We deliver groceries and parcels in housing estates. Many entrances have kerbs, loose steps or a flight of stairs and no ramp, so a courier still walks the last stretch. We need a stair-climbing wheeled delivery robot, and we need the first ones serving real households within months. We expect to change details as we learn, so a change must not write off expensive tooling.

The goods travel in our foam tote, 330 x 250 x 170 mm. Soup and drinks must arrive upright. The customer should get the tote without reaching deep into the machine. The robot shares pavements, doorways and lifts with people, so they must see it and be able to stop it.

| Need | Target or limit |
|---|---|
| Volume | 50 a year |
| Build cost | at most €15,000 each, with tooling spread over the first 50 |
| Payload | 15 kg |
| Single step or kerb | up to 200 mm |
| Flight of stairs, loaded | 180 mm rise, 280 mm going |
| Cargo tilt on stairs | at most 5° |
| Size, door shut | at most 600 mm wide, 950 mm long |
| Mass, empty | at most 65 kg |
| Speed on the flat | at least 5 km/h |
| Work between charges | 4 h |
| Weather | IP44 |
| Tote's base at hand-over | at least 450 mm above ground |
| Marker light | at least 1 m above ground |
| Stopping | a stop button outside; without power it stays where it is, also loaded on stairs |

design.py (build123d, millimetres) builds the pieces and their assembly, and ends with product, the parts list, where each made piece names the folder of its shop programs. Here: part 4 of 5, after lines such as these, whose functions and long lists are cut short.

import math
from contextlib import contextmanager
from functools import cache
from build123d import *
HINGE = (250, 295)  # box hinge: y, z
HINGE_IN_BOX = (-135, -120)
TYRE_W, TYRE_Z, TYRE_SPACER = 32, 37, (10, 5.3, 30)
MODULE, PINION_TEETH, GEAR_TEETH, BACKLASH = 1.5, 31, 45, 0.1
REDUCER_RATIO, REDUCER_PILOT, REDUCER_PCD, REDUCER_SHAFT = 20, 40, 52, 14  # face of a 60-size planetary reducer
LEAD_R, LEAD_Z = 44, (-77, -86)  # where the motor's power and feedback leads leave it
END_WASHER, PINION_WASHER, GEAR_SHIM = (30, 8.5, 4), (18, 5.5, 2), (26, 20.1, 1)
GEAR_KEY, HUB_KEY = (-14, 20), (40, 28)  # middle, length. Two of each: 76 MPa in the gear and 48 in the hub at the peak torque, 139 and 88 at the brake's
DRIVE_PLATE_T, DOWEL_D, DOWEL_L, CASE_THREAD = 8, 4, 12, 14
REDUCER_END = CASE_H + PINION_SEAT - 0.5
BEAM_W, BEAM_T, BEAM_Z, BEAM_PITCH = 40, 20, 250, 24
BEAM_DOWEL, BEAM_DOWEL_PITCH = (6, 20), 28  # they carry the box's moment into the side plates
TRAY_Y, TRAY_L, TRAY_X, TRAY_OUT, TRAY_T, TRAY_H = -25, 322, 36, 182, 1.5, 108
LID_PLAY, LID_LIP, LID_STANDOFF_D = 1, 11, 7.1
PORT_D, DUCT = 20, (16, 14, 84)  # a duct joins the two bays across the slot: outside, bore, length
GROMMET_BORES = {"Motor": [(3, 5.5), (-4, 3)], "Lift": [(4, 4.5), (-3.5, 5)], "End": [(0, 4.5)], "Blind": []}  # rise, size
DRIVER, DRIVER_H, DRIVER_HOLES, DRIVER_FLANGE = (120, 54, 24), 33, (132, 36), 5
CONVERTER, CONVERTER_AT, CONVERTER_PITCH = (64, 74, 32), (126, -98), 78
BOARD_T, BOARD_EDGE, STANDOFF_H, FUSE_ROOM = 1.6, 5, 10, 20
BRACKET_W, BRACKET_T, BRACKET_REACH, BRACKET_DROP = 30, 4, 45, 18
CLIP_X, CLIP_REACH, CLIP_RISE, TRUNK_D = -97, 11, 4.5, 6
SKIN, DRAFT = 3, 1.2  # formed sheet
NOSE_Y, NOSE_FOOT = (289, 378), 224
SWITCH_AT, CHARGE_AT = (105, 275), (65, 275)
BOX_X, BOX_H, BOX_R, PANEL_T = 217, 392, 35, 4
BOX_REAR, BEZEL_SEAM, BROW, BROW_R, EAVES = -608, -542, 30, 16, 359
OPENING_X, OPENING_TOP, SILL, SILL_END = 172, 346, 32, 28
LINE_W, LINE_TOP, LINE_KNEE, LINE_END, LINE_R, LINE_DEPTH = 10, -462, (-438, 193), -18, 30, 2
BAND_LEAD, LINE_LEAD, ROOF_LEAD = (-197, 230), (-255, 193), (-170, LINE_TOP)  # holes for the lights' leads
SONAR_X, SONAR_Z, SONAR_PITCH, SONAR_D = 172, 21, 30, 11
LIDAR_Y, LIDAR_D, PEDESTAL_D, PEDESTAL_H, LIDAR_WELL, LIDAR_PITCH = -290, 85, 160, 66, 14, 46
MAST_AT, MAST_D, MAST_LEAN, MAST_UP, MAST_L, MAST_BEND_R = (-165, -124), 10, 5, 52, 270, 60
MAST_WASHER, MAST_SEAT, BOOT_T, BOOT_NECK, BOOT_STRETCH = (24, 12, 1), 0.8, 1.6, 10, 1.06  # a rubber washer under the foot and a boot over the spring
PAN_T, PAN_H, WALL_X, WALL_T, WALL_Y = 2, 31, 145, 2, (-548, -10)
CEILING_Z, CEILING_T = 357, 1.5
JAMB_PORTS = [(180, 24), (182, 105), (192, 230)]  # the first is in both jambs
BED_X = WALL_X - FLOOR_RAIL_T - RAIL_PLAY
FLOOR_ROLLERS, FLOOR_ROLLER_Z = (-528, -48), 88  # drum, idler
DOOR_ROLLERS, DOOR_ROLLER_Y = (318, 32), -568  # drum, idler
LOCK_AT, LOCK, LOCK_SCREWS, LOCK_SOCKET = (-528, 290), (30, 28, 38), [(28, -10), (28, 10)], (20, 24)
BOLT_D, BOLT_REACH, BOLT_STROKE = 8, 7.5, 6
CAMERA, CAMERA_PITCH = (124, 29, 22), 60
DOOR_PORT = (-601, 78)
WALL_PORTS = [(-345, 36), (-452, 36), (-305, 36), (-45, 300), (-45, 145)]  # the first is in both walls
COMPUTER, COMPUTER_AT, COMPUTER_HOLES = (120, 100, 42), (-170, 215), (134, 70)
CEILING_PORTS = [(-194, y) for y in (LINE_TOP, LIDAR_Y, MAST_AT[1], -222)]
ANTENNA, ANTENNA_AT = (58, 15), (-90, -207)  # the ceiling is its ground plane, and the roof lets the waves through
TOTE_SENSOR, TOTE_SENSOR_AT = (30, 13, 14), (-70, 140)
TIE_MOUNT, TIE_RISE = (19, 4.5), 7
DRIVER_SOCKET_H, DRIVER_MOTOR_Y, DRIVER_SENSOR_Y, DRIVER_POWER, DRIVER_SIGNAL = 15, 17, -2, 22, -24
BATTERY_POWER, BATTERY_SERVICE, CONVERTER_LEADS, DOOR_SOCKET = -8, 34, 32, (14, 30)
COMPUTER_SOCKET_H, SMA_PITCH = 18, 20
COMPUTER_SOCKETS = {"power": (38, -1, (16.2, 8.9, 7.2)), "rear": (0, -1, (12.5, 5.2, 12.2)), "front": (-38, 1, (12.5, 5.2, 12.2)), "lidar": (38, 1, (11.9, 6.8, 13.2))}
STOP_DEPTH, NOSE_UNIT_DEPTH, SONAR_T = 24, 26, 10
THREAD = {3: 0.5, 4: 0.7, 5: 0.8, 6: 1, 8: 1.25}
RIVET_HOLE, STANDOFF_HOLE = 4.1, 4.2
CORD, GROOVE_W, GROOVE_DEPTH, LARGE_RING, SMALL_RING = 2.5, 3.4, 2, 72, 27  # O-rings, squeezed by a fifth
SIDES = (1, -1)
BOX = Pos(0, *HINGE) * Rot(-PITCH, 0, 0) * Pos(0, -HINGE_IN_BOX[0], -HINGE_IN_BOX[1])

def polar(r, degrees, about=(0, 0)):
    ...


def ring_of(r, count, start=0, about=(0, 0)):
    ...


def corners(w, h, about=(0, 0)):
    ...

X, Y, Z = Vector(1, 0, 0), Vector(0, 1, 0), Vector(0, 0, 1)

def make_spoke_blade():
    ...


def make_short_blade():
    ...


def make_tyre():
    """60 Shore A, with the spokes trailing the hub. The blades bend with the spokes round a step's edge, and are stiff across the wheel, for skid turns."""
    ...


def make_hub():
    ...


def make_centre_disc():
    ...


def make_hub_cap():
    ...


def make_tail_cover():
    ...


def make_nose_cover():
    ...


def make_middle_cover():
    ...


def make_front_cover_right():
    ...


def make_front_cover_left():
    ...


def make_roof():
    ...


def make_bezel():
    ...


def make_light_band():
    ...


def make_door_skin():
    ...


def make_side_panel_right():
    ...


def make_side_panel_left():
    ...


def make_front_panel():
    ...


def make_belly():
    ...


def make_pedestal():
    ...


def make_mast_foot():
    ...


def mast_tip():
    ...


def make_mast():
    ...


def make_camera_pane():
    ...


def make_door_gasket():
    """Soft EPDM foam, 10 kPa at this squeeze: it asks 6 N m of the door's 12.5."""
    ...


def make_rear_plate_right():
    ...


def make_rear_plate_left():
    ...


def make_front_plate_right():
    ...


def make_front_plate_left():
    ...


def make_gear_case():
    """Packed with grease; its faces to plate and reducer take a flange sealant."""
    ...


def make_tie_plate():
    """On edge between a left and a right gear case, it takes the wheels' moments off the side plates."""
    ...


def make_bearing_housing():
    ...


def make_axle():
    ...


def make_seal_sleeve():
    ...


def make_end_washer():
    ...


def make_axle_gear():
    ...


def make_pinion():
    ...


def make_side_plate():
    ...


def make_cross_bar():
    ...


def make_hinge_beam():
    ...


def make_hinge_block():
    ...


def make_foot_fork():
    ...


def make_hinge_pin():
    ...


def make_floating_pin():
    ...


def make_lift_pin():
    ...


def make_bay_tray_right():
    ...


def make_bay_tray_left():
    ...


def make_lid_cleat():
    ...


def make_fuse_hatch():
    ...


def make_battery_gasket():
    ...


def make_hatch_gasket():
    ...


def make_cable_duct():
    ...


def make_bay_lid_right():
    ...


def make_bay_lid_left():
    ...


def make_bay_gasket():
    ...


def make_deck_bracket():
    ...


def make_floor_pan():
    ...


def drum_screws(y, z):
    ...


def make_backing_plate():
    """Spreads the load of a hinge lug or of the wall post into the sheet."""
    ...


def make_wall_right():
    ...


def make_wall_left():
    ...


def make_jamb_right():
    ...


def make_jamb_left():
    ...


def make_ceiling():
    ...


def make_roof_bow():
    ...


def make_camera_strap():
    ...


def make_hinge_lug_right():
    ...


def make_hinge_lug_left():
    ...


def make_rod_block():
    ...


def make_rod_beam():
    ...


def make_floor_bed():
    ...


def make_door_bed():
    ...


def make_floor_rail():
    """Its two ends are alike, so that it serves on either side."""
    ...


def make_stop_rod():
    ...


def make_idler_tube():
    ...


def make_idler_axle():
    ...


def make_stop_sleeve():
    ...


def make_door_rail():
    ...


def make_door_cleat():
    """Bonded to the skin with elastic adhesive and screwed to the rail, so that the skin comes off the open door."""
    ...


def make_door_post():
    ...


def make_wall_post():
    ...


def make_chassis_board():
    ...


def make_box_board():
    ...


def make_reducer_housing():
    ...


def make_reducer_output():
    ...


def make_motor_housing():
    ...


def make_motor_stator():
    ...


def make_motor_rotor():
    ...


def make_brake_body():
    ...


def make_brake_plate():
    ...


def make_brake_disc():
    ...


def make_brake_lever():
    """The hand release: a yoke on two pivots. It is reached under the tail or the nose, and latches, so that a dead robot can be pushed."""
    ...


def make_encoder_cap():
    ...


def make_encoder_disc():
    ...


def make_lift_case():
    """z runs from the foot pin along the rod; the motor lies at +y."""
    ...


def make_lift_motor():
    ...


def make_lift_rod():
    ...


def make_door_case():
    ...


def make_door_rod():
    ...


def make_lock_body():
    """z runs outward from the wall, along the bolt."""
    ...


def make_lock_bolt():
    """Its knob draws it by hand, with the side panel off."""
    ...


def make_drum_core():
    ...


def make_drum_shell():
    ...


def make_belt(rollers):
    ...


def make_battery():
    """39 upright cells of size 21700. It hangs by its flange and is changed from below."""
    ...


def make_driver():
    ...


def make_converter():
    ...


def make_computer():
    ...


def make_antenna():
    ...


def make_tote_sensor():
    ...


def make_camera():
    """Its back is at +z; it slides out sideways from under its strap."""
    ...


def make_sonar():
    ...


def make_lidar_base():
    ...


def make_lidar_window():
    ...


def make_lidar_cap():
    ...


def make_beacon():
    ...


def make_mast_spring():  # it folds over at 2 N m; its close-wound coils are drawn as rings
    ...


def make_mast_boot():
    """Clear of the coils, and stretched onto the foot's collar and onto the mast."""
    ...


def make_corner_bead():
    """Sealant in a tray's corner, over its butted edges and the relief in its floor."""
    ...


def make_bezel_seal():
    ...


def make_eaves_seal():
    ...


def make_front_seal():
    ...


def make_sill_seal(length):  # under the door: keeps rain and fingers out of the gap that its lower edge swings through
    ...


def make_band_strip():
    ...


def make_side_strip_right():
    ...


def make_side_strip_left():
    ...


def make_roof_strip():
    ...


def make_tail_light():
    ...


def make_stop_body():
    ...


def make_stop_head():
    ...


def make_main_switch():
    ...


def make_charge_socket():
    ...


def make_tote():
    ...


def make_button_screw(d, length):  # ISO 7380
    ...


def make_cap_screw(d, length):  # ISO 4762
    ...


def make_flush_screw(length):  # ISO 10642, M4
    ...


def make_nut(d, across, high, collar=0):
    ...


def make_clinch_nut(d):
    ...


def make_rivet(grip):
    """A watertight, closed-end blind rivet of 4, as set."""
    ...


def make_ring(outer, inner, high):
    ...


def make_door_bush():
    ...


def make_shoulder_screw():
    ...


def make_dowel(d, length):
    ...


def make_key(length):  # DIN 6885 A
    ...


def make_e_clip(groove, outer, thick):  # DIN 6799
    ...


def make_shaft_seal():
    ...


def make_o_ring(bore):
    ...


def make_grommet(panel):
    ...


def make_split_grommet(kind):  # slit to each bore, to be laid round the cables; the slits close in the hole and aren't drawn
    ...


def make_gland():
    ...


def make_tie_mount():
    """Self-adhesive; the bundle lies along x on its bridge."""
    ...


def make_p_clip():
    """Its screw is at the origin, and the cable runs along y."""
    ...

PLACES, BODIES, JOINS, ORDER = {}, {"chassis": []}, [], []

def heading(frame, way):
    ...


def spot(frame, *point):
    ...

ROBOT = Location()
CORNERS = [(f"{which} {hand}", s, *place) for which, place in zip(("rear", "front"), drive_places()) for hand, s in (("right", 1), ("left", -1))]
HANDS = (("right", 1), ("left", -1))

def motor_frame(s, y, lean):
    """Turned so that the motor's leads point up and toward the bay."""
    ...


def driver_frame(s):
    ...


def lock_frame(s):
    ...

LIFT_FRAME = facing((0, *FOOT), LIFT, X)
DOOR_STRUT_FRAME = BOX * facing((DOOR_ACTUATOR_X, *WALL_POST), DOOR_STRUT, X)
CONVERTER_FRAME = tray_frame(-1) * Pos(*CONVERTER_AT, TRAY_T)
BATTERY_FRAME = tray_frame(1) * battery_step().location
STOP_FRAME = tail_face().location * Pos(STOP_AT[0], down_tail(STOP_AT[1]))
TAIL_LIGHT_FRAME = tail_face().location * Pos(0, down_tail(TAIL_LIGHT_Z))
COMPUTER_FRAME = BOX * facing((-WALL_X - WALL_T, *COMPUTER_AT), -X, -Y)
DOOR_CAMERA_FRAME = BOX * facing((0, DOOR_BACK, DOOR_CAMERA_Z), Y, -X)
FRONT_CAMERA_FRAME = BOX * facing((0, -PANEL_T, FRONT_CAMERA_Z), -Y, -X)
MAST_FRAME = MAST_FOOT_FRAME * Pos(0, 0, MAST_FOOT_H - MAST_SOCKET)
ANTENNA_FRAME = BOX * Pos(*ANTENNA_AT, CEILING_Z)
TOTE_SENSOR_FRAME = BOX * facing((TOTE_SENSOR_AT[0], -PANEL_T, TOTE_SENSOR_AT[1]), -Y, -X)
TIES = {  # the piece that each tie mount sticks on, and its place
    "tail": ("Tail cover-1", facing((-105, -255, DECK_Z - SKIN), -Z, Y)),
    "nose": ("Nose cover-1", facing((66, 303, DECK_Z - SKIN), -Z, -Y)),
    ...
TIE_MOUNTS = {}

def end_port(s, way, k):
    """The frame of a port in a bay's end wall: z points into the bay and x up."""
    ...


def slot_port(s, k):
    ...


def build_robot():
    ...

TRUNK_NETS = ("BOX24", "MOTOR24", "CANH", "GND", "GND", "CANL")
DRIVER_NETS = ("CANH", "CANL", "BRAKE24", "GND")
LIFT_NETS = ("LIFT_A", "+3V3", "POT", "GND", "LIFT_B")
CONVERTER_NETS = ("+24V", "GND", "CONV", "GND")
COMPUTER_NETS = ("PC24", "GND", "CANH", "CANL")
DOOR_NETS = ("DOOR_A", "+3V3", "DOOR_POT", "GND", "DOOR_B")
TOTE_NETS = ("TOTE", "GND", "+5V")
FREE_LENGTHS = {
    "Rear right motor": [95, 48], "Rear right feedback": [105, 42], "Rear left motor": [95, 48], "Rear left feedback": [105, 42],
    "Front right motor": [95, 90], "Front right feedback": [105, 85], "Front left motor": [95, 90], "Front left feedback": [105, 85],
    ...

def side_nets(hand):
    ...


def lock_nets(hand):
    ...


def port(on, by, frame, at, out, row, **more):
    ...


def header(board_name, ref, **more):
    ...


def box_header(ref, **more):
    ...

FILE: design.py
def computer_port(name, by, **more):
    x, s, _ = COMPUTER_SOCKETS[name]
    return port("Computer-1", by, COMPUTER_FRAME, (x, s * COMPUTER[1] / 2, COMPUTER_SOCKET_H), s * Y, X, after="Computer-1", **more)


def lock_port(s):
    lock = f"Door lock-{1 + (s < 0)}"
    return port(lock, "JST PH 4", lock_frame(s), (LOCK_SOCKET[0], 0, LOCK_SOCKET[1]), X, Y, after=lock)


def tie(name):
    return {"tie": TIE_MOUNTS[name], "at": spot(TIES[name][1], 0, 0, TIE_RISE), "along": heading(TIES[name][1], X)}


def sealed(kind, copy, frame, bore=0):
    """A split grommet, which grips its cable once it is pushed into the bay's wall."""
    piece = f"{kind} grommet-{copy}"
    return {"by": piece, "at": spot(frame, GROMMET_BORES[kind][bore][0], 0, -TRAY_T / 2), "along": heading(frame, Z), "after": piece}


def in_box(*via):
    return [step if isinstance(step, str) else spot(BOX, *step) for step in via]


def cores(nets, sizes, colours, amps, to="b", first=1):
    """Wires from end a, pin first onward, to the pins of another end in turn."""
    each = lambda value: value if isinstance(value, tuple) else [value] * len(nets)
    return [[net, f"a.{first + k}", f"{to}.{k + 1}", f"{size} {colour}", load] for k, (net, size, colour, load) in enumerate(zip(nets, each(sizes), colours.split(), each(amps)))]


def harness(name, after, ends, runs, wires=(), cover="sleeve", holds=(), cables=()):
    """Each run lists ends, holds and points; its free lengths come from FREE_LENGTHS, in turn."""
    lengths, laid = iter(FREE_LENGTHS.get(name, ())), []
    ties = {step: tie(step) for run in runs for step in run if isinstance(step, str) and step in TIES}
    for run in runs:
        via = [item for step in run[:-1] for item in ([step, next(lengths, 0)] if isinstance(step, str) else [list(step)])] + [run[-1]]
        laid.append({"via": via, "cover": cover} if cover else via)
    return {"name": name, "after": after, "ends": ends, "holds": {**ties, **dict(holds)}, "runs": laid, "wires": list(wires), "cables": list(cables)}


def wheel_harnesses(k, name, s, y, lean, _):
    motor, driver, which, way = motor_frame(s, y, lean), driver_frame(s), f"Motor driver-{1 if s > 0 else 2}", 1 if y > 0 else -1
    lead = lambda z: port(f"Motor housing-{k}", "lead", motor, (LEAD_R, 0, z), X, Y, pitch=0.8)
    plug = lambda by, v: port(which, by, driver, (s * way * DRIVER[0] / 2, v, DRIVER_SOCKET_H), s * way * X, Y)
    run, wall = [["a", "wall", "b"]], lambda bore: {"wall": sealed("Motor", 1 + (way < 0) + 2 * (s < 0), end_port(s, way, 0), bore)}
    power = cores(("U", "V", "W", "BRAKE+", "BRAKE-"), ("AWG18 silicone",) * 3 + ("AWG24 silicone",) * 2, "yellow green blue red black", (4.9,) * 3 + (0.4,) * 2)
    feedback = cores(("ENC5V", "ENC0V", "HALL_U", "HALL_V", "HALL_W", "ENC_A", "ENC_B", "NTC"), "AWG28", "red black yellow green blue white grey brown", 0.05)
    return [harness(f"{name} motor".capitalize(), "@nose", {"a": plug("Mini-Fit 2x3", DRIVER_MOTOR_Y) | {"amps": 13}, "b": lead(LEAD_Z[0])}, run, power, holds=wall(0)),
            harness(f"{name} feedback".capitalize(), "@nose", {"a": plug("JST GH 8", DRIVER_SENSOR_Y), "b": lead(LEAD_Z[1])}, run, feedback, "grey braid", wall(1))]


def chassis_harnesses():
    duct = lambda k: [spot(slot_port(s, k), 0, 0, TRAY_X - DUCT[2] / 2) for s in (-1, 1)]
    battery = lambda by, x: port("Battery-1", by, BATTERY_FRAME, (x, 0, 0), Z, Y)
    on_nose = lambda piece, at: port(piece, "solder", ROBOT, (at[0], NOSE_Y[1] - NOSE_UNIT_DEPTH, at[1]), -Y, X, pitch=5)
    found, after = [], "@nose"
    for k, (hand, s) in enumerate(HANDS):
        face = lambda by, x: port(f"Motor driver-{k + 1}", by, driver_frame(s), (x, DRIVER[1] / 2, DRIVER_SOCKET_H), Y, X)
        power, bus = ([(-80, -35, 270), *duct(1), (58, -14, 280)], [(-76, -90, 268), *duct(0), (56, -60, 276)]) if s > 0 else ([(-72, -56, 275)], [(-78, -85, 250), (-72, -30, 256), (-62, -8, 274)])
        found += [harness(f"{hand.title()} power", after, {"a": header("Chassis", f"J{2 + k}", keyed="either socket serves"), "b": face("XT30", DRIVER_POWER)}, [["a", *power, "b"]],
                          cores(("GND", "DRIVE_" + hand[0].upper()), "AWG16 silicone", "black red", 12), None),
                  harness(f"{hand.title()} bus", after, {"a": header("Chassis", f"J{9 - k}", keyed="either socket serves"), "b": face("JST XH 4", DRIVER_SIGNAL)}, [["a", *bus, "b"]],
                          cores(DRIVER_NETS, "AWG24", "yellow green red black", (0.05, 0.05, 0.8, 0.8)), "twisted")]
    stop = port("Stop button body-1", "solder", STOP_FRAME, (0, 0, -STOP_DEPTH), -Z, Y, pitch=4)
    return found + [
        harness("Battery", after, {"a": header("Chassis", "J1", fitted_in_place=True), "b": battery("XT60", BATTERY_POWER)}, [["a", (-85, 8, 272), *duct(2), (70, 14, 286), (110, -5, 287), (140, 25, 287), (112, 68, 288), "b"]],
                cores(("GND", "+48V"), "AWG12 silicone", "black red", 30), None),
        harness("Converter", after, {"a": header("Chassis", "J4"), "b": port("Converter-1", "lead", CONVERTER_FRAME, (0, CONVERTER_LEADS, CONVERTER[2]), Z, X, pitch=4)}, [["a", (-140, 16, 268), "b"]],
                cores(CONVERTER_NETS, "AWG16 silicone", "yellow black red black", (12, 12, 6.5, 6.5)), None),
        harness("Lift", after, {"a": header("Chassis", "J7", fitted_in_place=True), "b": port("Lift actuator case-1", "lead", LIFT_FRAME, (-23, 0, 39), -X, Y, pitch=1)},
                [["b", (-70, 165, 282), "wall", "lift", "bay", (-140, -95, 262), "a"]],
                cores(LIFT_NETS, ("AWG20 silicone", *["AWG26 silicone"] * 3, "AWG20 silicone"), "red white blue yellow black", (4.2, 0.01, 0.01, 0.01, 4.2)),
                holds={"wall": sealed("Lift", 1, end_port(-1, 1, 1))}),
        harness("Tail", "@tail", {"a": header("Chassis", "J6", fitted_in_place=True), "b": stop, "c": port("Tail light-1", "lead", TAIL_LIGHT_FRAME, (-85, 0, -SKIN - 7), -Z, X, pitch=2)},
                [["b", (-128, -292, 268), "tail", "wall", (-108, -162, 255), "a"], ["c", (-92, -300, 262), "tail"]],
                cores(("AUX24", "STOP1", "AUX24", "STOP2"), "AWG24", "red white orange grey", 0.1) + cores(("AUX24", "TAIL"), "AWG24", "red blue", 0.1, "c", 5),
                holds={"wall": sealed("End", 2, end_port(-1, -1, 1))}),
        harness("Nose", "@nose", {"a": battery("Micro-Fit 2x2", BATTERY_SERVICE), "b": on_nose("Main switch-1", SWITCH_AT), "c": on_nose("Charge socket-1", CHARGE_AT)},
                [["b", "nose", "beam", "wall", (80, 100, 288), (82, 55, 288), (115, 40, 294), (145, 65, 288), "a"], ["c", "nose"]],
                cores(("SWITCH+", "SWITCH-"), "AWG24", "white grey", 0.01) + cores(("CHARGE+", "CHARGE-"), "AWG20 silicone", "red black", 4, "c", 3),
                holds={"wall": sealed("End", 1, end_port(1, 1, 1))})]


def side_harness(hand, s):
    sonar = lambda k, y, way: port(f"Sonar-{k + (s < 0)}", "JST PH 4", BOX, (s * SONAR_X, y + way * SONAR_T, SONAR_Z), way * Y, X, after="@bezel" if way > 0 else "@front")
    ends = {"a": box_header("J3" if s > 0 else "J4"), "b": sonar(1, BOX_REAR + SKIN, 1), "c": sonar(3, -PANEL_T, -1),
            "d": port(f"Light line {hand}-1", "JST ZH 2", BOX, (s * (BOX_X - LINE_DEPTH), *LINE_LEAD), -s * X, Y)}
    nets, (y, z), fork = side_nets(hand[0].upper()), WALL_PORTS[0], "fork" if s > 0 else "left"
    wires = cores(nets[:4], "AWG26", "red white yellow black", 0.02) + cores(nets[4:8], "AWG26", "red grey green black", 0.02, "c", 5) + cores(nets[8:], "AWG26", "orange blue", 0.13, "d", 9)
    through_jamb = (s * JAMB_PORTS[0][0], WALL_Y[0], JAMB_PORTS[0][1])
    runs = [in_box(fork, *[(165, y + 35 * way, 105)] * (s > 0), f"{which} {hand}", *to) for which, way, to in (("rear", -1, (through_jamb, "b")), ("front", 1, "c"))]
    if s > 0:
        ends["e"] = port("Door actuator case-1", "JST PH 5", DOOR_STRUT_FRAME, (DOOR_SOCKET[0], 0, DOOR_SOCKET[1]), X, Z)
        ends["f"] = lock_port(s)
        runs += [in_box("a", (-182, y, 160), "right", (-172, y, z + 20), (-WALL_X, y, z), "across", (WALL_X, y, z), (165, y, z + 14), fork), in_box(fork, (190, y - 10, 128), "e"), in_box(fork, (170, -300, 125), (180, -250, 180), "d")]
        runs += [in_box(fork, (195, -385, 135), (185, -420, 205), "lock", (165, -465, 285), "f")]
        wires += cores(DOOR_NETS, "AWG24", "brown red white black violet", (0.85, 0.01, 0.01, 0.01, 0.85), "e", 11) + cores(lock_nets("R"), "AWG26", "black grey blue orange", 0.25, "f", 16)
    else:
        ends["e"] = port("Tote sensor-1", "JST PH 3", TOTE_SENSOR_FRAME, (TOTE_SENSOR[0] / 2, 0, TOTE_SENSOR[2] / 2), X, Y, after="@front")
        runs += [in_box("a", (-182, -387, 160), fork), in_box(fork, (-190, -350, 85), (-200, -270, 130), (-195, -255, 180), "d")]
        runs += [in_box("front left", (-190, -80, 50), (-175, -50, 130), (-WALL_X, *WALL_PORTS[-1]), "e")]
        wires += cores(TOTE_NETS, "AWG26", "yellow black red", 0.03, "e", 11)
    return harness(f"{hand.title()} side", "@left jamb", ends, runs, wires, "braid")


def box_harnesses():
    _, belt_port, trunk_port, camera_port, _ = ((-WALL_X, *p) for p in WALL_PORTS)
    line_port, lidar_port, mast_port, (antenna_x, antenna_y, _) = ((*p, CEILING_Z) for p in CEILING_PORTS)
    _, door_port, band_port = ((-x, WALL_Y[0], z) for x, z in JAMB_PORTS)
    lead = lambda piece, at, out, row: port(piece, "lead", BOX, at, out, row, pitch=1.4)
    eye = lambda k, frame: port(f"Depth camera-{k}", "USB-C", frame, (CAMERA[0] / 2, 0, CAMERA[2] / 2), X, Y)
    usb = lambda a, b: [{"kind": "USB robot cable", "d": 3, "from": a, "to": b, "amps": 0.5}]
    cap, boxed = 3.5 - BED_X, {"after": "Lift pin-2"}
    clamps = {"clip": {"by": "P-clip-1", "at": [CLIP_X, HINGE[0] - BEAM_W / 2 - BRACKET_REACH, BEAM_Z + BRACKET_DROP + CLIP_RISE], "along": [0, 1, 0]},
              "gland": {"by": "Cable gland-1", "at": spot(BOX, CLIP_X, HINGE_IN_BOX[0], PAN_T + 7), "along": heading(BOX, Z), **boxed}, "trunk": tie("trunk") | boxed,
              "wall": sealed("Lift", 1, end_port(-1, 1, 1), 1)}
    trunk = ["a", (-170, -95, 265), "bay", "wall", "clip", (CLIP_X, *HINGE), "gland",
             *in_box((CLIP_X, -165, 54), (-112, -285, 36), trunk_port, (-172, -305, 58), "trunk", (-192, -308, 165), "b")]
    return [
        *[side_harness(*hand) for hand in HANDS],
        harness("Trunk", "@nose", {"a": header("Chassis", "J5"), "b": box_header("J1", fitted_in_place=True)}, [trunk],
                cores(TRUNK_NETS, ("AWG20 silicone", "AWG22 silicone", "AWG26 silicone") * 2, "red orange yellow black brown green", (2.5, 2, 0.05) * 2), "braid", clamps),
        harness("Computer", "Computer-1", {"a": box_header("J2"), "b": computer_port("power", "JST VH 4")}, [in_box("a", (-186, -280, 195), (-170, -240, 140), "b")],
                cores(COMPUTER_NETS, "AWG22", "red black yellow green", (1.7, 1.7, 0.05, 0.05)), "twisted"),
        harness("Floor belt", "@floor cassette", {"a": box_header("J5"), "b": lead("Drum motor core-1", (cap, FLOOR_ROLLERS[0], FLOOR_ROLLER_Z - 15), -Z, X)},
                [in_box("b", (-130, -520, 38), (-118, -485, 26), (-125, -456, 33), belt_port, (-170, -445, 60), "belt", (-178, -420, 165), "a")], cores(("FLOOR_A", "FLOOR_B"), "AWG24", "red black", 0.6)),
        harness("Door", "@bezel", {"a": box_header("J6"), "b": lead("Drum motor core-2", (cap, DOOR_ROLLER_Y - 15, DOOR_ROLLERS[0]), -Y, X), "c": eye(1, DOOR_CAMERA_FRAME) | {"after": "@door skin"}, "d": computer_port("rear", "USB-A")},
                [in_box("b", (-125, -600, 295), "drum", (-92, -606, 105), "door", (-BED_X, *DOOR_PORT), (-166, -585, 80), door_port, "hinge", (-180, -445, 175), "a"), ["c", "door"],
                 in_box("hinge", (-200, -420, 128), (-204, -300, 105), (-185, -205, 90), "d")], cores(("SHELF_A", "SHELF_B"), "AWG24 silicone", "red black", 0.6), None, cables=usb("c", "d")),
        harness("Front camera", "@front", {"a": eye(2, FRONT_CAMERA_FRAME), "b": computer_port("front", "USB-A")}, [in_box("a", camera_port, (-180, -70, 315), (-170, -115, 325), "b")], cover=None, cables=usb("a", "b")),
        harness("Left lock", "Door lock-2", {"a": header("Box", "J11"), "b": lock_port(-1)}, [in_box("a", (-195, -420, 262), (-192, -470, 280), "b")], cores(lock_nets("L"), "AWG26", "black grey blue orange", 0.25)),
        *[harness(f"{name} antenna", "@ceiling", {"a": port("Antenna-1", "lead", ANTENNA_FRAME, (*polar(ANTENNA[0] / 2, 180 + 6 * s), 5), -X, Y),
                                                  "b": port("Computer-1", "SMA", COMPUTER_FRAME, (s * SMA_PITCH / 2, COMPUTER[1] / 2, COMPUTER_SOCKET_H), Y, X, after="Computer-1", keyed="labelled")},
                  [in_box("a", (-175, antenna_y - 3 * s, 375), (antenna_x, antenna_y - 3 * s, CEILING_Z), (-180, -195 - 8 * s, 320), "b")], cover=None, cables=[{"kind": "coax RG174", "d": 2.8, "from": "a", "to": "b"}])
          for name, s in (("LTE", 1), ("GNSS", -1))],
        harness("Lidar", "@roof", {"a": lead("Lidar base-1", (0, LIDAR_Y, BOX_H + PEDESTAL_H - LIDAR_WELL), -Z, X), "b": computer_port("lidar", "RJ45", fitted_in_place=True)},
                [in_box("a", (0, LIDAR_Y, BOX_H), (-35, LIDAR_Y, 363), (-165, LIDAR_Y, 380), lidar_port, (-180, -250, 322), "b")], cover=None, cables=[{"kind": "Cat6 slim", "d": 3.8, "from": "a", "to": "b", "amps": 0.3}]),
        harness("Red band", "@bezel", {"a": box_header("J7"), "b": lead("Red LED strip-1", (BAND_LEAD[0], BOX_REAR, BAND_LEAD[1]), Y, Z)}, [in_box("b", band_port, (-185, -460, 245), "a")],
                cores(("LIGHT24", "BAND"), "AWG26", "red black", 0.25), "twisted"),
        harness("Roof line", "@roof", {"a": box_header("J8", fitted_in_place=True), "b": lead("Roof light line-1", (*ROOF_LEAD, BOX_H), -Z, Y)}, [in_box("b", line_port, (-185, -430, 285), "a")],
                cores(("LIGHT24", "LINES"), "AWG26", "red black", 0.1), "twisted"),
        harness("Beacon", "@roof", {"a": box_header("J9", fitted_in_place=True), "b": port("Beacon-1", "lead", MAST_FRAME * mast_tip(), (0, 0, 0), -Z, X, pitch=1.2)},
                [["b", spot(MAST_FRAME, 0, 0, MAST_UP), *in_box((*MAST_AT, BOX_H - 14), (-178, MAST_AT[1], 367), mast_port, (-195, -145, 335), "beacon", (-200, -290, 290), "a")]],
                cores(("LIGHT24", "BEACON"), "AWG26", "red black", 0.05), "twisted")]


def harnesses():
    return [one for k, corner in enumerate(CORNERS, 1) for one in wheel_harnesses(k, *corner)] + chassis_harnesses() + box_harnesses()


def copies(piece, shape):
    return [place * shape for place in PLACES[piece]]


def made(folder, material, finish, **more):
    return {"folder": folder, "material": material, "finish": finish, **more}


def unit(name, material, finish, grams, **more):
    return {"bought": name, "material": material, "finish": finish, "grams": grams, **more}


def thread(d, start, stop, pitch=None, male=False):
    return {"male": male, "d": d, "pitch": pitch or THREAD[d], "from": list(start), "to": list(stop)}


def hinge(name, on, at, moves=None, **more):
    return {"name": name, "type": "hinge", "on": on, "moves": moves or name, "at": at, "axis": [-1, 0, 0], **more}


def slide(name, on, at, axis, span, **more):
    return {"name": name, "type": "slide", "on": on, "moves": name, "at": at, "axis": axis, "range": span, **more}


AL, SHEET, STRIP, BLACK, WHITE = "aluminium 6061-T6", "aluminium 5052-H32", "stainless spring steel 301", "black anodised", "#f1f1ee plastic"
GEAR_MOTOR = "brushless gear motor 48 V 200 W 3000 rpm, planetary reducer 20:1 that holds 60 N m, spring-applied brake 2.5 N m 24 V with latching hand release, Hall sensors and encoder, IP65"
LIFT_ACTUATOR = "electric linear actuator 24 V 100 W, ball screw, 2500 N, 25 mm/s, stroke 150, with holding brake, adjustable end switches and potentiometer, IP66"
DOOR_ACTUATOR = "tubular electric linear actuator 24 V 20 W, 300 N, 25 mm/s, stroke 100, self-locking to 1000 N, with adjustable end switches and potentiometer"
DOOR_LOCK = "solenoid bolt 24 V 6 W, bolt 8, stroke 6, pull 8 N, sprung to lock, holds 1500 N, with position switch and release knob"
DRUM_MOTOR = "drum motor 32 x 268, 24 V 14 W, planetary gearbox, 60 rpm, 1.2 N m"
LIDAR = "spinning 3D lidar 85 x 70, 32 lines, PoE 14 W, IP68"
STOP_BUTTON = "emergency stop button 22 mm, 38 mm low head, twist release, 2 NC, 24 V 8 A, IP67"
BATTERY_PACK = "lithium-ion battery pack 48 V 14.4 Ah 690 Wh, 13S3P, 30 A, in a sealed IP67 case, with 35 A main fuse, protection board (BMS), thermistor, switch input and fused charge port"
GEAR_RATIO = GEAR_TEETH / PINION_TEETH
UNLOCKED = {f"{hand} bolt": BOLT_STROKE for hand, _ in HANDS}

if __name__ == "__main__":
    build_robot()
    assembly = Compound(children=[
        *copies("Tyre", make_tyre()),  # Tyre
        *copies("Spoke blade", make_spoke_blade()),  # Spoke blade
        *copies("Short blade", make_short_blade()),  # Short blade
        *copies("Hub", make_hub()),  # Hub
        *copies("Centre disc", make_centre_disc()),  # Centre disc
        *copies("Hub cap", make_hub_cap()),  # Hub cap
        *copies("Tail cover", make_tail_cover()),  # Tail cover
        *copies("Middle cover", make_middle_cover()),  # Middle cover
        *copies("Front cover right", make_front_cover_right()),  # Front cover right
        *copies("Front cover left", make_front_cover_left()),  # Front cover left
        *copies("Nose cover", make_nose_cover()),  # Nose cover
        *copies("Roof", make_roof()),  # Roof
        *copies("Bezel", make_bezel()),  # Bezel
        *copies("Light band", make_light_band()),  # Light band
        *copies("Door skin", make_door_skin()),  # Door skin
        *copies("Door gasket", make_door_gasket()),  # Door gasket
        *copies("Side panel right", make_side_panel_right()),  # Side panel right
        *copies("Side panel left", make_side_panel_left()),  # Side panel left
        *copies("Front panel", make_front_panel()),  # Front panel
        *copies("Belly", make_belly()),  # Belly
        *copies("Camera pane", make_camera_pane()),  # Camera pane
        *copies("Lidar pedestal", make_pedestal()),  # Lidar pedestal
        *copies("Mast foot", make_mast_foot()),  # Mast foot
        *copies("Mast", make_mast()),  # Mast
        *copies("Rear drive plate right", make_rear_plate_right()),  # Rear drive plate right
        *copies("Rear drive plate left", make_rear_plate_left()),  # Rear drive plate left
        *copies("Front drive plate right", make_front_plate_right()),  # Front drive plate right
        *copies("Front drive plate left", make_front_plate_left()),  # Front drive plate left
        *copies("Gear case", make_gear_case()),  # Gear case
        *copies("Tie plate", make_tie_plate()),  # Tie plate
        *copies("Bearing housing", make_bearing_housing()),  # Bearing housing
        *copies("Axle", make_axle()),  # Axle
        *copies("Seal sleeve", make_seal_sleeve()),  # Seal sleeve
        *copies("End washer", make_end_washer()),  # End washer
        *copies("Axle gear", make_axle_gear()),  # Axle gear
        *copies("Pinion", make_pinion()),  # Pinion
        *copies("Side plate", make_side_plate()),  # Side plate
        *copies("Cross bar", make_cross_bar()),  # Cross bar
        *copies("Hinge beam", make_hinge_beam()),  # Hinge beam
        *copies("Hinge block", make_hinge_block()),  # Hinge block
        *copies("Foot fork", make_foot_fork()),  # Foot fork
        *copies("Hinge pin", make_hinge_pin()),  # Hinge pin
        *copies("Floating pin", make_floating_pin()),  # Floating pin
        *copies("Lift pin", make_lift_pin()),  # Lift pin
        *copies("Bay tray right", make_bay_tray_right()),  # Bay tray right
        *copies("Bay tray left", make_bay_tray_left()),  # Bay tray left
        *copies("Lid cleat", make_lid_cleat()),  # Lid cleat
        *copies("Fuse hatch", make_fuse_hatch()),  # Fuse hatch
        *copies("Battery gasket", make_battery_gasket()),  # Battery gasket
        *copies("Hatch gasket", make_hatch_gasket()),  # Hatch gasket
        *copies("Cable duct", make_cable_duct()),  # Cable duct
        *copies("Bay lid right", make_bay_lid_right()),  # Bay lid right
        *copies("Bay lid left", make_bay_lid_left()),  # Bay lid left
        *copies("Bay gasket", make_bay_gasket()),  # Bay gasket
        *copies("Deck bracket", make_deck_bracket()),  # Deck bracket
        *copies("Floor pan", make_floor_pan()),  # Floor pan
        *copies("Wall right", make_wall_right()),  # Wall right
        *copies("Wall left", make_wall_left()),  # Wall left
        *copies("Jamb right", make_jamb_right()),  # Jamb right
        *copies("Jamb left", make_jamb_left()),  # Jamb left
        *copies("Ceiling", make_ceiling()),  # Ceiling
        *copies("Roof bow", make_roof_bow()),  # Roof bow
        *copies("Camera strap", make_camera_strap()),  # Camera strap
        *copies("Hinge lug right", make_hinge_lug_right()),  # Hinge lug right
        *copies("Hinge lug left", make_hinge_lug_left()),  # Hinge lug left
        *copies("Rod block", make_rod_block()),  # Rod block
        *copies("Rod beam", make_rod_beam()),  # Rod beam
        *copies("Backing plate", make_backing_plate()),  # Backing plate
        *copies("Floor bed", make_floor_bed()),  # Floor bed
        *copies("Door bed", make_door_bed()),  # Door bed
        *copies("Floor rail", make_floor_rail()),  # Floor rail
        *copies("Stop rod", make_stop_rod()),  # Stop rod
        *copies("Idler tube", make_idler_tube()),  # Idler tube
        *copies("Idler axle", make_idler_axle()),  # Idler axle
        *copies("Stop sleeve", make_stop_sleeve()),  # Stop sleeve
        *copies("Door rail", make_door_rail()),  # Door rail
        *copies("Door cleat", make_door_cleat()),  # Door cleat
        *copies("Door tie bar", make_idler_axle()),  # Door tie bar
        *copies("Door post", make_door_post()),  # Door post
        *copies("Wall post", make_wall_post()),  # Wall post
        *copies("Chassis board", make_chassis_board()),  # Chassis board
        *copies("Box board", make_box_board()),  # Box board
        *copies("Reducer housing", make_reducer_housing()),  # Reducer housing
        *copies("Reducer output", make_reducer_output()),  # Reducer output
        *copies("Motor housing", make_motor_housing()),  # Motor housing
        *copies("Motor stator", make_motor_stator()),  # Motor stator
        *copies("Motor rotor", make_motor_rotor()),  # Motor rotor
        *copies("Brake body", make_brake_body()),  # Brake body
        *copies("Brake plate", make_brake_plate()),  # Brake plate
        *copies("Brake disc", make_brake_disc()),  # Brake disc
        *copies("Brake lever", make_brake_lever()),  # Brake lever
        *copies("Encoder cap", make_encoder_cap()),  # Encoder cap
        *copies("Encoder disc", make_encoder_disc()),  # Encoder disc
        *copies("Lift actuator case", make_lift_case()),  # Lift actuator case
        *copies("Lift actuator motor", make_lift_motor()),  # Lift actuator motor
        *copies("Lift actuator rod", make_lift_rod()),  # Lift actuator rod
        *copies("Door actuator case", make_door_case()),  # Door actuator case
        *copies("Door actuator rod", make_door_rod()),  # Door actuator rod
        *copies("Door lock", make_lock_body()),  # Door lock
        *copies("Lock bolt", make_lock_bolt()),  # Lock bolt
        *copies("Drum motor core", make_drum_core()),  # Drum motor core
        *copies("Drum motor shell", make_drum_shell()),  # Drum motor shell
        *copies("Floor belt", make_belt(FLOOR_ROLLERS)),  # Floor belt
        *copies("Door belt", make_belt(DOOR_ROLLERS)),  # Door belt
        *copies("Battery", make_battery()),  # Battery
        *copies("Motor driver", make_driver()),  # Motor driver
        *copies("Converter", make_converter()),  # Converter
        *copies("Computer", make_computer()),  # Computer
        *copies("Antenna", make_antenna()),  # Antenna
        *copies("Tote sensor", make_tote_sensor()),  # Tote sensor
        *copies("Depth camera", make_camera()),  # Depth camera
        *copies("Sonar", make_sonar()),  # Sonar
        *copies("Lidar base", make_lidar_base()),  # Lidar base
        *copies("Lidar window", make_lidar_window()),  # Lidar window
        *copies("Lidar cap", make_lidar_cap()),  # Lidar cap
        *copies("Beacon", make_beacon()),  # Beacon
        *copies("Red LED strip", make_band_strip()),  # Red LED strip
        *copies("Light line right", make_side_strip_right()),  # Light line right
        *copies("Light line left", make_side_strip_left()),  # Light line left
        *copies("Roof light line", make_roof_strip()),  # Roof light line
        *copies("Tail light", make_tail_light()),  # Tail light
        *copies("Stop button body", make_stop_body()),  # Stop button body

        *copies("Stop button head", make_stop_head()),  # Stop button head
        *copies("Main switch", make_main_switch()),  # Main switch
        *copies("Charge socket", make_charge_socket()),  # Charge socket
        *copies("Panel nut M22", make_nut(22, 26, 4)),  # Panel nut M22
        *copies("Panel nut M16", make_nut(16, 19, 3)),  # Panel nut M16
        *copies("Tote", make_tote()),  # Tote
        *copies("Bearing 6004 outer", make_ring(42, 27.1, 12)),  # Bearing 6004 outer
        *copies("Bearing 6004 inner", make_ring(27, 20, 12)),  # Bearing 6004 inner
        *copies("Bearing 6805 outer", make_ring(37, 28.9, 7)),  # Bearing 6805 outer
        *copies("Bearing 6805 inner", make_ring(28.8, 25, 7)),  # Bearing 6805 inner
        *copies("Bearing 6002 outer", make_ring(32, 20.5, 9)),  # Bearing 6002 outer
        *copies("Bearing 6002 inner", make_ring(20.4, 15, 9)),  # Bearing 6002 inner
        *copies("Bearing 6001 outer", make_ring(28, 17.2, 8)),  # Bearing 6001 outer
        *copies("Bearing 6001 inner", make_ring(17.1, 12, 8)),  # Bearing 6001 inner
        *copies("Shaft seal", make_shaft_seal()),  # Shaft seal
        *copies("Gear key", make_key(GEAR_KEY[1])),  # Gear key
        *copies("Hub key", make_key(HUB_KEY[1])),  # Hub key
        *copies("Gear shim", make_ring(*GEAR_SHIM)),  # Gear shim
        *copies("Door bush", make_door_bush()),  # Door bush
        *copies("Shoulder screw", make_shoulder_screw()),  # Shoulder screw
        *copies("Pinion washer", make_ring(*PINION_WASHER)),  # Pinion washer
        *copies("Tyre spacer", make_ring(*TYRE_SPACER)),  # Tyre spacer
        *copies("Cover spacer", make_ring(10, 4.3, 7)),  # Cover spacer
        *copies("Mast spring", make_mast_spring()),  # Mast spring
        *copies("Mast boot", make_mast_boot()),  # Mast boot
        *copies("Mast washer", make_ring(*MAST_WASHER)),  # Mast washer
        *copies("Corner bead", make_corner_bead()),  # Corner bead
        *copies("Bezel seal", make_bezel_seal()),  # Bezel seal
        *copies("Eaves seal", make_eaves_seal()),  # Eaves seal
        *copies("Front seal", make_front_seal()),  # Front seal
        *copies("Sill seal", make_sill_seal(2 * WALL_X - 2)),  # Sill seal
        *copies("Sill seal end", make_sill_seal(SILL_END)),  # Sill seal end
        *copies("Large O-ring", make_o_ring(LARGE_RING)),  # Large O-ring
        *copies("Small O-ring", make_o_ring(SMALL_RING)),  # Small O-ring
        *copies("Grommet", make_grommet(WALL_T)),  # Grommet
        *copies("Thin grommet", make_grommet(TRAY_T)),  # Thin grommet
        *copies("Motor grommet", make_split_grommet("Motor")),  # Motor grommet
        *copies("Lift grommet", make_split_grommet("Lift")),  # Lift grommet
        *copies("End grommet", make_split_grommet("End")),  # End grommet
        *copies("Blind grommet", make_split_grommet("Blind")),  # Blind grommet
        *copies("Rubber spacer 6", make_ring(10, 4, 6)),  # Rubber spacer 6
        *copies("Rubber spacer 21", make_ring(10, 4, 21)),  # Rubber spacer 21
        *copies("P-clip", make_p_clip()),  # P-clip
        *copies("Cable gland", make_gland()),  # Cable gland
        *copies("Dowel", make_dowel(DOWEL_D, DOWEL_L)),  # Dowel
        *copies("Beam dowel", make_dowel(*BEAM_DOWEL)),  # Beam dowel
        *copies("Standoff M4x8", make_ring(LID_STANDOFF_D, 4, 8)),  # Standoff M4x8
        *copies("Standoff M4x12", make_ring(LID_STANDOFF_D, 4, 12)),  # Standoff M4x12
        *copies("Standoff M3x10", make_ring(STANDOFF_HOLE, 3, STANDOFF_H)),  # Standoff M3x10
        *copies("Standoff M3x20", make_ring(STANDOFF_HOLE, 3, FUSE_ROOM)),  # Standoff M3x20
        *copies("Insert M4", make_ring(5, 4, -8)),  # Insert M4
        *copies("Clinch nut M4", make_clinch_nut(4)),  # Clinch nut M4
        *copies("Clinch nut M6", make_clinch_nut(6)),  # Clinch nut M6
        *copies("Lock nut M4", make_nut(4, 7, 3.2, 5)),  # Lock nut M4
        *copies("Lock nut M5", make_nut(5, 8, 4.7, 6.2)),  # Lock nut M5
        *copies("Lock nut M6", make_nut(6, 10, 5.2, 7)),  # Lock nut M6
        *copies("Thin nut M12", make_nut(12, 18, 6)),  # Thin nut M12
        *copies("E-clip 5", make_e_clip(5, 11, 0.7)),  # E-clip 5
        *copies("E-clip 8", make_e_clip(8, 16, 1)),  # E-clip 8
        *copies("Rivet 3.5", make_rivet(3.5)),  # Rivet 3.5
        *copies("Rivet 4", make_rivet(4)),  # Rivet 4
        *copies("Cap screw M4x12", make_cap_screw(4, 12)),  # Cap screw M4x12
        *copies("Cap screw M5x20", make_cap_screw(5, 20)),  # Cap screw M5x20
        *copies("Cap screw M6x25", make_cap_screw(6, 25)),  # Cap screw M6x25
        *copies("Cap screw M6x30", make_cap_screw(6, 30)),  # Cap screw M6x30
        *copies("Cap screw M8x20", make_cap_screw(8, 20)),  # Cap screw M8x20
        *copies("Cap screw M8x55", make_cap_screw(8, 55)),  # Cap screw M8x55
        *copies("Flush screw M4x8", make_flush_screw(8)),  # Flush screw M4x8
        *copies("Flush screw M4x10", make_flush_screw(10)),  # Flush screw M4x10
        *copies("Screw M3x10", make_button_screw(3, 10)),  # Screw M3x10
        *copies("Screw M4x6", make_button_screw(4, 6)),  # Screw M4x6
        *copies("Screw M4x8", make_button_screw(4, 8)),  # Screw M4x8
        *copies("Screw M4x10", make_button_screw(4, 10)),  # Screw M4x10
        *copies("Screw M4x12", make_button_screw(4, 12)),  # Screw M4x12
        *copies("Screw M4x16", make_button_screw(4, 16)),  # Screw M4x16
        *copies("Screw M4x35", make_button_screw(4, 35)),  # Screw M4x35
        *copies("Screw M4x40", make_button_screw(4, 40)),  # Screw M4x40
        *copies("Screw M5x12", make_button_screw(5, 12)),  # Screw M5x12
        *copies("Screw M5x16", make_button_screw(5, 16)),  # Screw M5x16
        *copies("Screw M5x20", make_button_screw(5, 20)),  # Screw M5x20
        *copies("Screw M5x45", make_button_screw(5, 45)),  # Screw M5x45
        *copies("Screw M6x14", make_button_screw(6, 14)),  # Screw M6x14
        *copies("Screw M6x20", make_button_screw(6, 20)),  # Screw M6x20
        *copies("Screw M8x20", make_button_screw(8, 20)),  # Screw M8x20
        *copies("Tie mount", make_tie_mount()),  # Tie mount
    ])

    product = {
        "name": "Stair-climbing wheeled delivery robot",
        "yearly": 50,
        "pieces": {
            "Tyre": made("tyre", "rubber NR", "#26272a rubber"),
            "Spoke blade": made("spoke_blade", STRIP, "stainless steel"),
            "Short blade": made("short_blade", STRIP, "stainless steel"),
            "Hub": made("hub", AL, BLACK),
            "Centre disc": made("centre_disc", SHEET, BLACK),
            "Hub cap": made("hub_cap", "acetal (POM)", "black plastic"),
            "Tail cover": made("tail_cover", "ASA", WHITE),
            "Middle cover": made("middle_cover", "ASA", WHITE),
            "Front cover right": made("front_cover_right", "ASA", WHITE),
            "Front cover left": made("front_cover_left", "ASA", WHITE),
            "Nose cover": made("nose_cover", "ASA", WHITE),
            "Roof": made("roof", "ASA", WHITE),
            "Bezel": made("bezel", "ASA", WHITE),
            "Light band": made("light_band", "acrylic", "#ff9088 plastic"),
            "Door skin": made("door_skin", "ASA", WHITE),
            "Door gasket": made("door_gasket", "foam", "light grey foam"),
            "Side panel right": made("side_panel_right", "ASA", WHITE),
            "Side panel left": made("side_panel_left", "ASA", WHITE),
            "Front panel": made("front_panel", "ASA", WHITE),
            "Belly": made("belly", "ASA", WHITE),
            "Camera pane": made("camera_pane", "acrylic", "#1c1c20 plastic"),
            "Lidar pedestal": made("lidar_pedestal", "PA12", WHITE),
            "Mast foot": made("mast_foot", "stainless steel 303", "stainless steel"),
            "Mast": made("mast", "aluminium 6063-T6", "white paint"),
            "Rear drive plate right": made("rear_plate_right", AL, BLACK),
            "Rear drive plate left": made("rear_plate_left", AL, BLACK),
            "Front drive plate right": made("front_plate_right", AL, BLACK),
            "Front drive plate left": made("front_plate_left", AL, BLACK),
            "Gear case": made("gear_case", AL, BLACK),
            "Tie plate": made("tie_plate", AL, BLACK),
            "Bearing housing": made("bearing_housing", AL, BLACK),
            "Axle": made("axle", "alloy steel 42CrMo4", "zinc steel"),
            "Seal sleeve": made("seal_sleeve", "stainless steel 420", "stainless steel"),
            "End washer": made("end_washer", "stainless steel 303", "stainless steel"),
            "Axle gear": made("axle_gear", "case-hardening steel 16MnCr5", "steel"),
            "Pinion": made("pinion", "case-hardening steel 16MnCr5", "steel"),
            "Side plate": made("side_plate", AL, BLACK),
            "Cross bar": made("cross_bar", AL, BLACK),
            "Hinge beam": made("hinge_beam", AL, BLACK),
            "Hinge block": made("hinge_block", AL, BLACK),
            "Foot fork": made("foot_fork", AL, BLACK),
            "Hinge pin": made("hinge_pin", "stainless steel 303", "stainless steel"),
            "Floating pin": made("floating_pin", "stainless steel 303", "stainless steel"),
            "Lift pin": made("lift_pin", "stainless steel 303", "stainless steel"),
            "Bay tray right": made("bay_tray_right", SHEET, BLACK),
            "Bay tray left": made("bay_tray_left", SHEET, BLACK),
            "Lid cleat": made("lid_cleat", SHEET, "aluminium"),
            "Fuse hatch": made("fuse_hatch", SHEET, BLACK),
            "Battery gasket": made("battery_gasket", "foam", "dark grey foam"),
            "Hatch gasket": made("hatch_gasket", "foam", "dark grey foam"),
            "Cable duct": made("cable_duct", "aluminium 6063-T6", BLACK),
            "Bay lid right": made("bay_lid_right", SHEET, BLACK),
            "Bay lid left": made("bay_lid_left", SHEET, BLACK),
            "Bay gasket": made("bay_gasket", "foam", "dark grey foam"),
            "Deck bracket": made("deck_bracket", SHEET, "aluminium"),
            "Floor pan": made("floor_pan", SHEET, "white paint"),
            "Wall right": made("wall_right", SHEET, BLACK),
            "Wall left": made("wall_left", SHEET, BLACK),
            "Jamb right": made("jamb_right", SHEET, BLACK),
            "Jamb left": made("jamb_left", SHEET, BLACK),
            "Ceiling": made("ceiling", SHEET, "aluminium"),
            "Roof bow": made("roof_bow", SHEET, "aluminium"),
            "Camera strap": made("camera_strap", SHEET, "aluminium"),
            "Hinge lug right": made("hinge_lug_right", AL, BLACK),
            "Hinge lug left": made("hinge_lug_left", AL, BLACK),
            "Rod block": made("rod_block", AL, BLACK),
            "Rod beam": made("rod_beam", AL, BLACK),
            "Backing plate": made("backing_plate", AL, BLACK),
            "Floor bed": made("floor_bed", SHEET, "aluminium"),
            "Door bed": made("door_bed", SHEET, "aluminium"),
            "Floor rail": made("floor_rail", AL, BLACK),
            "Stop rod": made("stop_rod", AL, "aluminium"),
            "Idler tube": made("idler_tube", AL, "aluminium"),
            "Idler axle": made("idler_axle", AL, "aluminium"),
            "Stop sleeve": made("stop_sleeve", "stainless steel 303", "stainless steel"),
            "Door rail": made("door_rail", AL, BLACK),
            "Door cleat": made("door_cleat", SHEET, "aluminium"),
            "Door tie bar": made("idler_axle", AL, "aluminium"),
            "Door post": made("door_post", "alloy steel 42CrMo4", "zinc steel"),
            "Wall post": made("wall_post", "alloy steel 42CrMo4", "zinc steel"),
            "Chassis board": made("chassis_board", "FR4", "green plastic"),
            "Box board": made("box_board", "FR4", "green plastic"),
            "Reducer housing": unit(GEAR_MOTOR, "steel", "blackened steel", 480, threads=[thread(5, (*p, 0), (*p, -12)) for p in ring_of(REDUCER_PCD / 2, 4, 45)]),
            "Reducer output": unit(GEAR_MOTOR, "steel", "steel", 280, threads=[thread(5, (0, 0, REDUCER_END), (0, 0, REDUCER_END - 12.5))]),
            "Motor housing": unit(GEAR_MOTOR, "aluminium", "black paint", 150),
            "Motor stator": unit(GEAR_MOTOR, "copper", "copper", 180),
            "Motor rotor": unit(GEAR_MOTOR, "steel", "steel", 140),
            "Brake body": unit(GEAR_MOTOR, "steel", "blackened steel", 490),
            "Brake plate": unit(GEAR_MOTOR, "steel", "steel", 110),
            "Brake disc": unit(GEAR_MOTOR, "aluminium", "dark grey paint", 45),
            "Brake lever": unit(GEAR_MOTOR, "steel", "black paint", 36),
            "Encoder cap": unit(GEAR_MOTOR, "PA6", "black plastic", 15),
            "Encoder disc": unit(GEAR_MOTOR, "steel", "steel", 8),
            "Lift actuator case": unit(LIFT_ACTUATOR, "aluminium", "aluminium", 950),
            "Lift actuator motor": unit(LIFT_ACTUATOR, "steel", "black paint", 650),
            "Lift actuator rod": unit(LIFT_ACTUATOR, "steel C45", "chrome", 250),
            "Door actuator case": unit(DOOR_ACTUATOR, "aluminium", "black paint", 260),
            "Door actuator rod": unit(DOOR_ACTUATOR, "steel C45", "chrome", 60),
            "Door lock": unit(DOOR_LOCK, "steel", "zinc steel", 110),
            "Lock bolt": unit(DOOR_LOCK, "steel", "nickel", 28),
            "Drum motor core": unit(DRUM_MOTOR, "steel", "dark grey paint", 260, threads=[thread(4, (*p, s * BED_X), (*p, s * (BED_X - 6.6))) for s in SIDES for p in drum_screws(0, 0)]),
            "Drum motor shell": unit(DRUM_MOTOR, "aluminium", "aluminium", 150),
            "Floor belt": unit("endless elastic polyurethane conveyor belt 260 x 1.2 with a low-friction underside, 1050 long", "TPU", "white rubber", 330),
            "Door belt": unit("endless elastic polyurethane conveyor belt 260 x 1.2 with a low-friction underside, 664 long", "TPU", "white rubber", 210),
            "Battery": unit(BATTERY_PACK, "ABS", "black plastic", 4000),
            "Motor driver": unit("two-channel brushless servo driver 18 to 60 V, 2 x 8 A, 15 A peak, with supply current limit, CAN, brake outputs that drop to half the voltage for holding, and brake chopper", "aluminium", "dark grey paint", 240,
                                 threads=[thread(4, (*p, 0), (*p, DRIVER_FLANGE)) for p in corners(*DRIVER_HOLES)]),
            "Converter": unit("sealed DC-DC converter 30 to 60 V in, 24 V 12 A 288 W out", "aluminium", "aluminium", 280),
            "Computer": unit("fanless computer 24 V 25 W with LTE modem and GNSS receiver on SMA sockets, speaker, CAN, USB 3 and a PoE port", "aluminium", "dark grey paint", 600),
            "Antenna": unit("self-adhesive LTE and GNSS puck antenna 58 x 15, two RG174 leads with SMA plugs", "ABS", "black plastic", 60),
            "Tote sensor": unit("infrared distance sensor 5 V 30 mA, 100 to 800 mm, analogue", "ABS", "black plastic", 5),
            "Depth camera": unit("stereo depth camera 124 x 29, USB-C, 5 V 2.5 W", "aluminium", "black plastic", 110, threads=[thread(4, (s * CAMERA_PITCH / 2, 0, CAMERA[2]), (s * CAMERA_PITCH / 2, 0, CAMERA[2] - 7)) for s in SIDES]),
            "Sonar": unit("sealed ultrasonic range sensor 5 V 15 mA, two transducers", "ABS", "black plastic", 12),
            "Lidar base": unit(LIDAR, "aluminium", "aluminium", 190, threads=[thread(3, (*p, 0), (*p, 8)) for p in corners(LIDAR_PITCH, LIDAR_PITCH)]),
            "Lidar window": unit(LIDAR, "PC", "black plastic", 170),
            "Lidar cap": unit(LIDAR, "aluminium", "aluminium", 90),
            "Beacon": unit("LED mast lamp 24 V 1 W", "PC", "#f0eeff plastic", 25),
            "Red LED strip": unit("red LED strip 24 V 6 W, 10 x 2, self-adhesive", "TPU", "red plastic", 25),
            "Light line right": unit("side-bend polyurethane LED strip 24 V 3 W, 10 x 3.5, lead at the right", "TPU", "#c4d2ff plastic", 22),
            "Light line left": unit("side-bend polyurethane LED strip 24 V 3 W, 10 x 3.5, lead at the left", "TPU", "#c4d2ff plastic", 22),
            "Roof light line": unit("sealed COB LED strip 24 V 2.4 W, 10 x 1.5, self-adhesive", "TPU", "#c4d2ff plastic", 9),
            "Tail light": unit("sealed LED light bar 24 V 2.4 W, 210 x 9", "PC", "#c4d2ff plastic", 35),
            "Stop button body": unit(STOP_BUTTON, "PA6", "grey plastic", 30, threads=[thread(22, (0, 0, 0), (0, 0, -14), 1, True)]),
            "Stop button head": unit(STOP_BUTTON, "PA6", "#d8281e plastic", 10),
            "Main switch": unit("latching push switch 16 mm, 60 V 2 A, IP67", "stainless steel 304", "stainless steel", 18, threads=[thread(16, (0, 0, 0), (0, 0, -14), 1, True)]),
            "Charge socket": unit("two-pole charging socket 16 mm, 60 V 7 A, IP67", "PA6", "black plastic", 14, threads=[thread(16, (0, 0, 0), (0, 0, -14), 1, True)]),
            "Panel nut M22": unit("panel nut M22 x 1", "brass", "nickel", 5, threads=[thread(22, (0, 0, 0), (0, 0, 4), 1)]),
            "Panel nut M16": unit("panel nut M16 x 1", "brass", "nickel", 3, threads=[thread(16, (0, 0, 0), (0, 0, 3), 1)]),
            "Tote": unit("EPP foam tote 330 x 250 x 170", "PP", "dark grey plastic", 220, prop=True),
            "Bearing 6004 outer": {"bought": "BEARING 6004"},  # all ball bearings are the sealed kind, 2RS
            "Bearing 6004 inner": {"bought": "BEARING 6004"},
            "Bearing 6805 outer": {"bought": "BEARING 6805"},
            "Bearing 6805 inner": {"bought": "BEARING 6805"},
            "Bearing 6002 outer": {"bought": "BEARING 6002"},
            "Bearing 6002 inner": {"bought": "BEARING 6002"},
            "Bearing 6001 outer": {"bought": "BEARING 6001"},
            "Bearing 6001 inner": {"bought": "BEARING 6001"},
            "Shaft seal": unit("rotary shaft seal 25 x 40 x 7, type AS, nbr", "rubber", "black rubber", 11.8),
            "Gear key": unit("parallel key DIN6885 A 6 x 6 x 20, steel C45", "steel C45", "steel", 5.3),
            "Hub key": unit("parallel key DIN6885 A 6 x 6 x 28, steel C45", "steel C45", "steel", 7.5),
            "Gear shim": unit("shim ring DIN988 20 x 26 x 1", "steel DC01", "steel", 1.7),
            "Door bush": unit("flanged composite bush 6 x 8 x 4, flange 12", "mild steel strip with sintered bronze and PTFE lining", "tin-plated steel", 1.1),
            "Shoulder screw": unit("low-head shoulder screw 6 x 5, thread M4 x 9", "stainless steel 304", "stainless steel", 3.5, threads=[thread(4, (0, 0, 0), (0, 0, -9), male=True)]),
            "Pinion washer": unit("washer ISO7094 M5, 18 x 2, zinc steel", "mild steel", "zinc steel", 3.6),
            "Tyre spacer": unit("aluminium round spacer M5 x 30, plain, outside 10", "aluminium", "aluminium", 4.6),
            "Cover spacer": unit("nylon round spacer M4 x 7, plain, outside 10", "PA6", "black plastic", 0.5),
            "Mast spring": unit("close-wound whip spring 15.8 x 3 x 66, gripping a rod of 10", "stainless steel 301", "stainless steel", 50),
            "Mast boot": unit("EPDM boot for a whip spring, seats of 24 and 10, 87 long", "rubber EPDM", "light grey rubber", 9),
            "Mast washer": unit("EPDM sealing washer 12 x 24 x 1", "rubber EPDM", "black rubber", 0.4),
            "Corner bead": unit("bead of MS polymer sealant, 7 x 7, 107 long", "rubber EPDM", "black rubber", 3.5),
            "Bezel seal": unit("closed-cell EPDM foam tape 3 x 3, self-adhesive, 1190 long", "foam", "#e4e4e0 foam", 1.5),
            "Eaves seal": unit("closed-cell EPDM foam tape 3 x 3, self-adhesive, 540 long", "foam", "#e4e4e0 foam", 0.7),
            "Front seal": unit("closed-cell EPDM foam tape 3 x 3, self-adhesive, 1180 long", "foam", "#e4e4e0 foam", 1.5),
            "Sill seal": unit("EPDM sponge D-section seal 11 x 12, self-adhesive, 288 long", "foam", "light grey foam", 7.2),
            "Sill seal end": unit("EPDM sponge D-section seal 11 x 12, self-adhesive, 28 long", "foam", "light grey foam", 0.7),
            "Large O-ring": {"bought": "ORING 72x2.5"},
            "Small O-ring": {"bought": "ORING 27x2.5"},
            "Grommet": unit("rubber grommet for a 20 mm hole, 20 x 15, 2 mm panel", "rubber", "black rubber", 2, flexible=True),
            "Thin grommet": unit("rubber grommet for a 20 mm hole, 20 x 15, 1.5 mm panel", "rubber EPDM", "black rubber", 2, flexible=True),
            "Motor grommet": unit("sealing grommet, split, for two cables of 5.5 to 6.5 and 3 to 4, in a 20 mm hole, 1.5 mm panel", "rubber EPDM", "black rubber", 3, flexible=True),
            "Lift grommet": unit("sealing grommet, split, for two cables of 4.5 to 6, in a 20 mm hole, 1.5 mm panel", "rubber EPDM", "black rubber", 3, flexible=True),
            "End grommet": unit("sealing grommet, split, for a cable of 4.5 to 5.5, in a 20 mm hole, 1.5 mm panel", "rubber EPDM", "black rubber", 3, flexible=True),
            "Blind grommet": unit("sealing grommet, blind, in a 20 mm hole, 1.5 mm panel", "rubber EPDM", "black rubber", 3, flexible=True),
            "Rubber spacer 6": unit("EPDM spacer sleeve 10 x 4 x 6", "rubber EPDM", "black rubber", 0.5),
            "Rubber spacer 21": unit("EPDM spacer sleeve 10 x 4 x 21", "rubber EPDM", "black rubber", 1.7),
            "P-clip": unit("P-clip 6 mm, band 12 wide, nylon, M4", "PA6", "black plastic", 1),
            "Cable gland": {"bought": "GLAND M12"},
            "Dowel": {"bought": "ISO2338 4x12"},
            "Beam dowel": {"bought": "ISO2338 6x20"},
            "Standoff M4x8": {"bought": "STANDOFF M4x8"},
            "Standoff M4x12": {"bought": "STANDOFF M4x12"},
            "Standoff M3x10": {"bought": "STANDOFF M3x10"},
            "Standoff M3x20": {"bought": "STANDOFF M3x20"},
            "Insert M4": {"bought": "INSERT M4x8"},
            "Clinch nut M4": {"bought": "CLINCH M4"},
            "Clinch nut M6": {"bought": "CLINCH M6"},
            "Lock nut M4": {"bought": "ISO10511 M4", "finish": "stainless steel"},
            "Lock nut M5": {"bought": "ISO7040 M5", "finish": "stainless steel"},
            "Lock nut M6": {"bought": "ISO7040 M6", "finish": "stainless steel"},
            "Thin nut M12": {"bought": "ISO4035 M12x1.5", "finish": "stainless steel"},
            "E-clip 5": {"bought": "DIN6799 5"},
            "E-clip 8": {"bought": "DIN6799 8"},
            "Rivet 3.5": unit("closed-end blind rivet 4 x 8, dome, aluminium, set at grip 3.5", "aluminium", "aluminium", 0.5, set=True),
            "Rivet 4": unit("closed-end blind rivet 4 x 8, dome, aluminium, set at grip 4", "aluminium", "aluminium", 0.5, set=True),
            "Cap screw M4x12": {"bought": "ISO4762 M4x12", "finish": "stainless steel"},
            "Cap screw M5x20": {"bought": "ISO4762 M5x20", "finish": "stainless steel"},
            "Cap screw M6x25": {"bought": "ISO4762 M6x25", "finish": "stainless steel"},
            "Cap screw M6x30": {"bought": "ISO4762 M6x30", "finish": "stainless steel"},
            "Cap screw M8x20": {"bought": "ISO4762 M8x20", "finish": "stainless steel"},
            "Cap screw M8x55": {"bought": "ISO4762 M8x55", "finish": "stainless steel"},
            "Flush screw M4x8": {"bought": "ISO10642 M4x8", "finish": "stainless steel"},
            "Flush screw M4x10": {"bought": "ISO10642 M4x10", "finish": "stainless steel"},
            "Screw M3x10": {"bought": "ISO7380 M3x10", "finish": "stainless steel"},
            "Screw M4x6": {"bought": "ISO7380 M4x6", "finish": "stainless steel"},
            "Screw M4x8": {"bought": "ISO7380 M4x8", "finish": "stainless steel"},
            "Screw M4x10": {"bought": "ISO7380 M4x10", "finish": "stainless steel"},
            "Screw M4x12": {"bought": "ISO7380 M4x12", "finish": "stainless steel"},
            "Screw M4x16": {"bought": "ISO7380 M4x16", "finish": "stainless steel"},
            "Screw M4x35": {"bought": "ISO7380 M4x35", "finish": "stainless steel"},
            "Screw M4x40": {"bought": "ISO7380 M4x40", "finish": "stainless steel"},
            "Screw M5x12": {"bought": "ISO7380 M5x12", "finish": "stainless steel"},
            "Screw M5x16": {"bought": "ISO7380 M5x16", "finish": "stainless steel"},
            "Screw M5x20": {"bought": "ISO7380 M5x20", "finish": "stainless steel"},
            "Screw M5x45": {"bought": "ISO7380 M5x45", "finish": "stainless steel"},
            "Screw M6x14": {"bought": "ISO7380 M6x14", "finish": "stainless steel"},
            "Screw M6x20": {"bought": "ISO7380 M6x20", "finish": "stainless steel"},
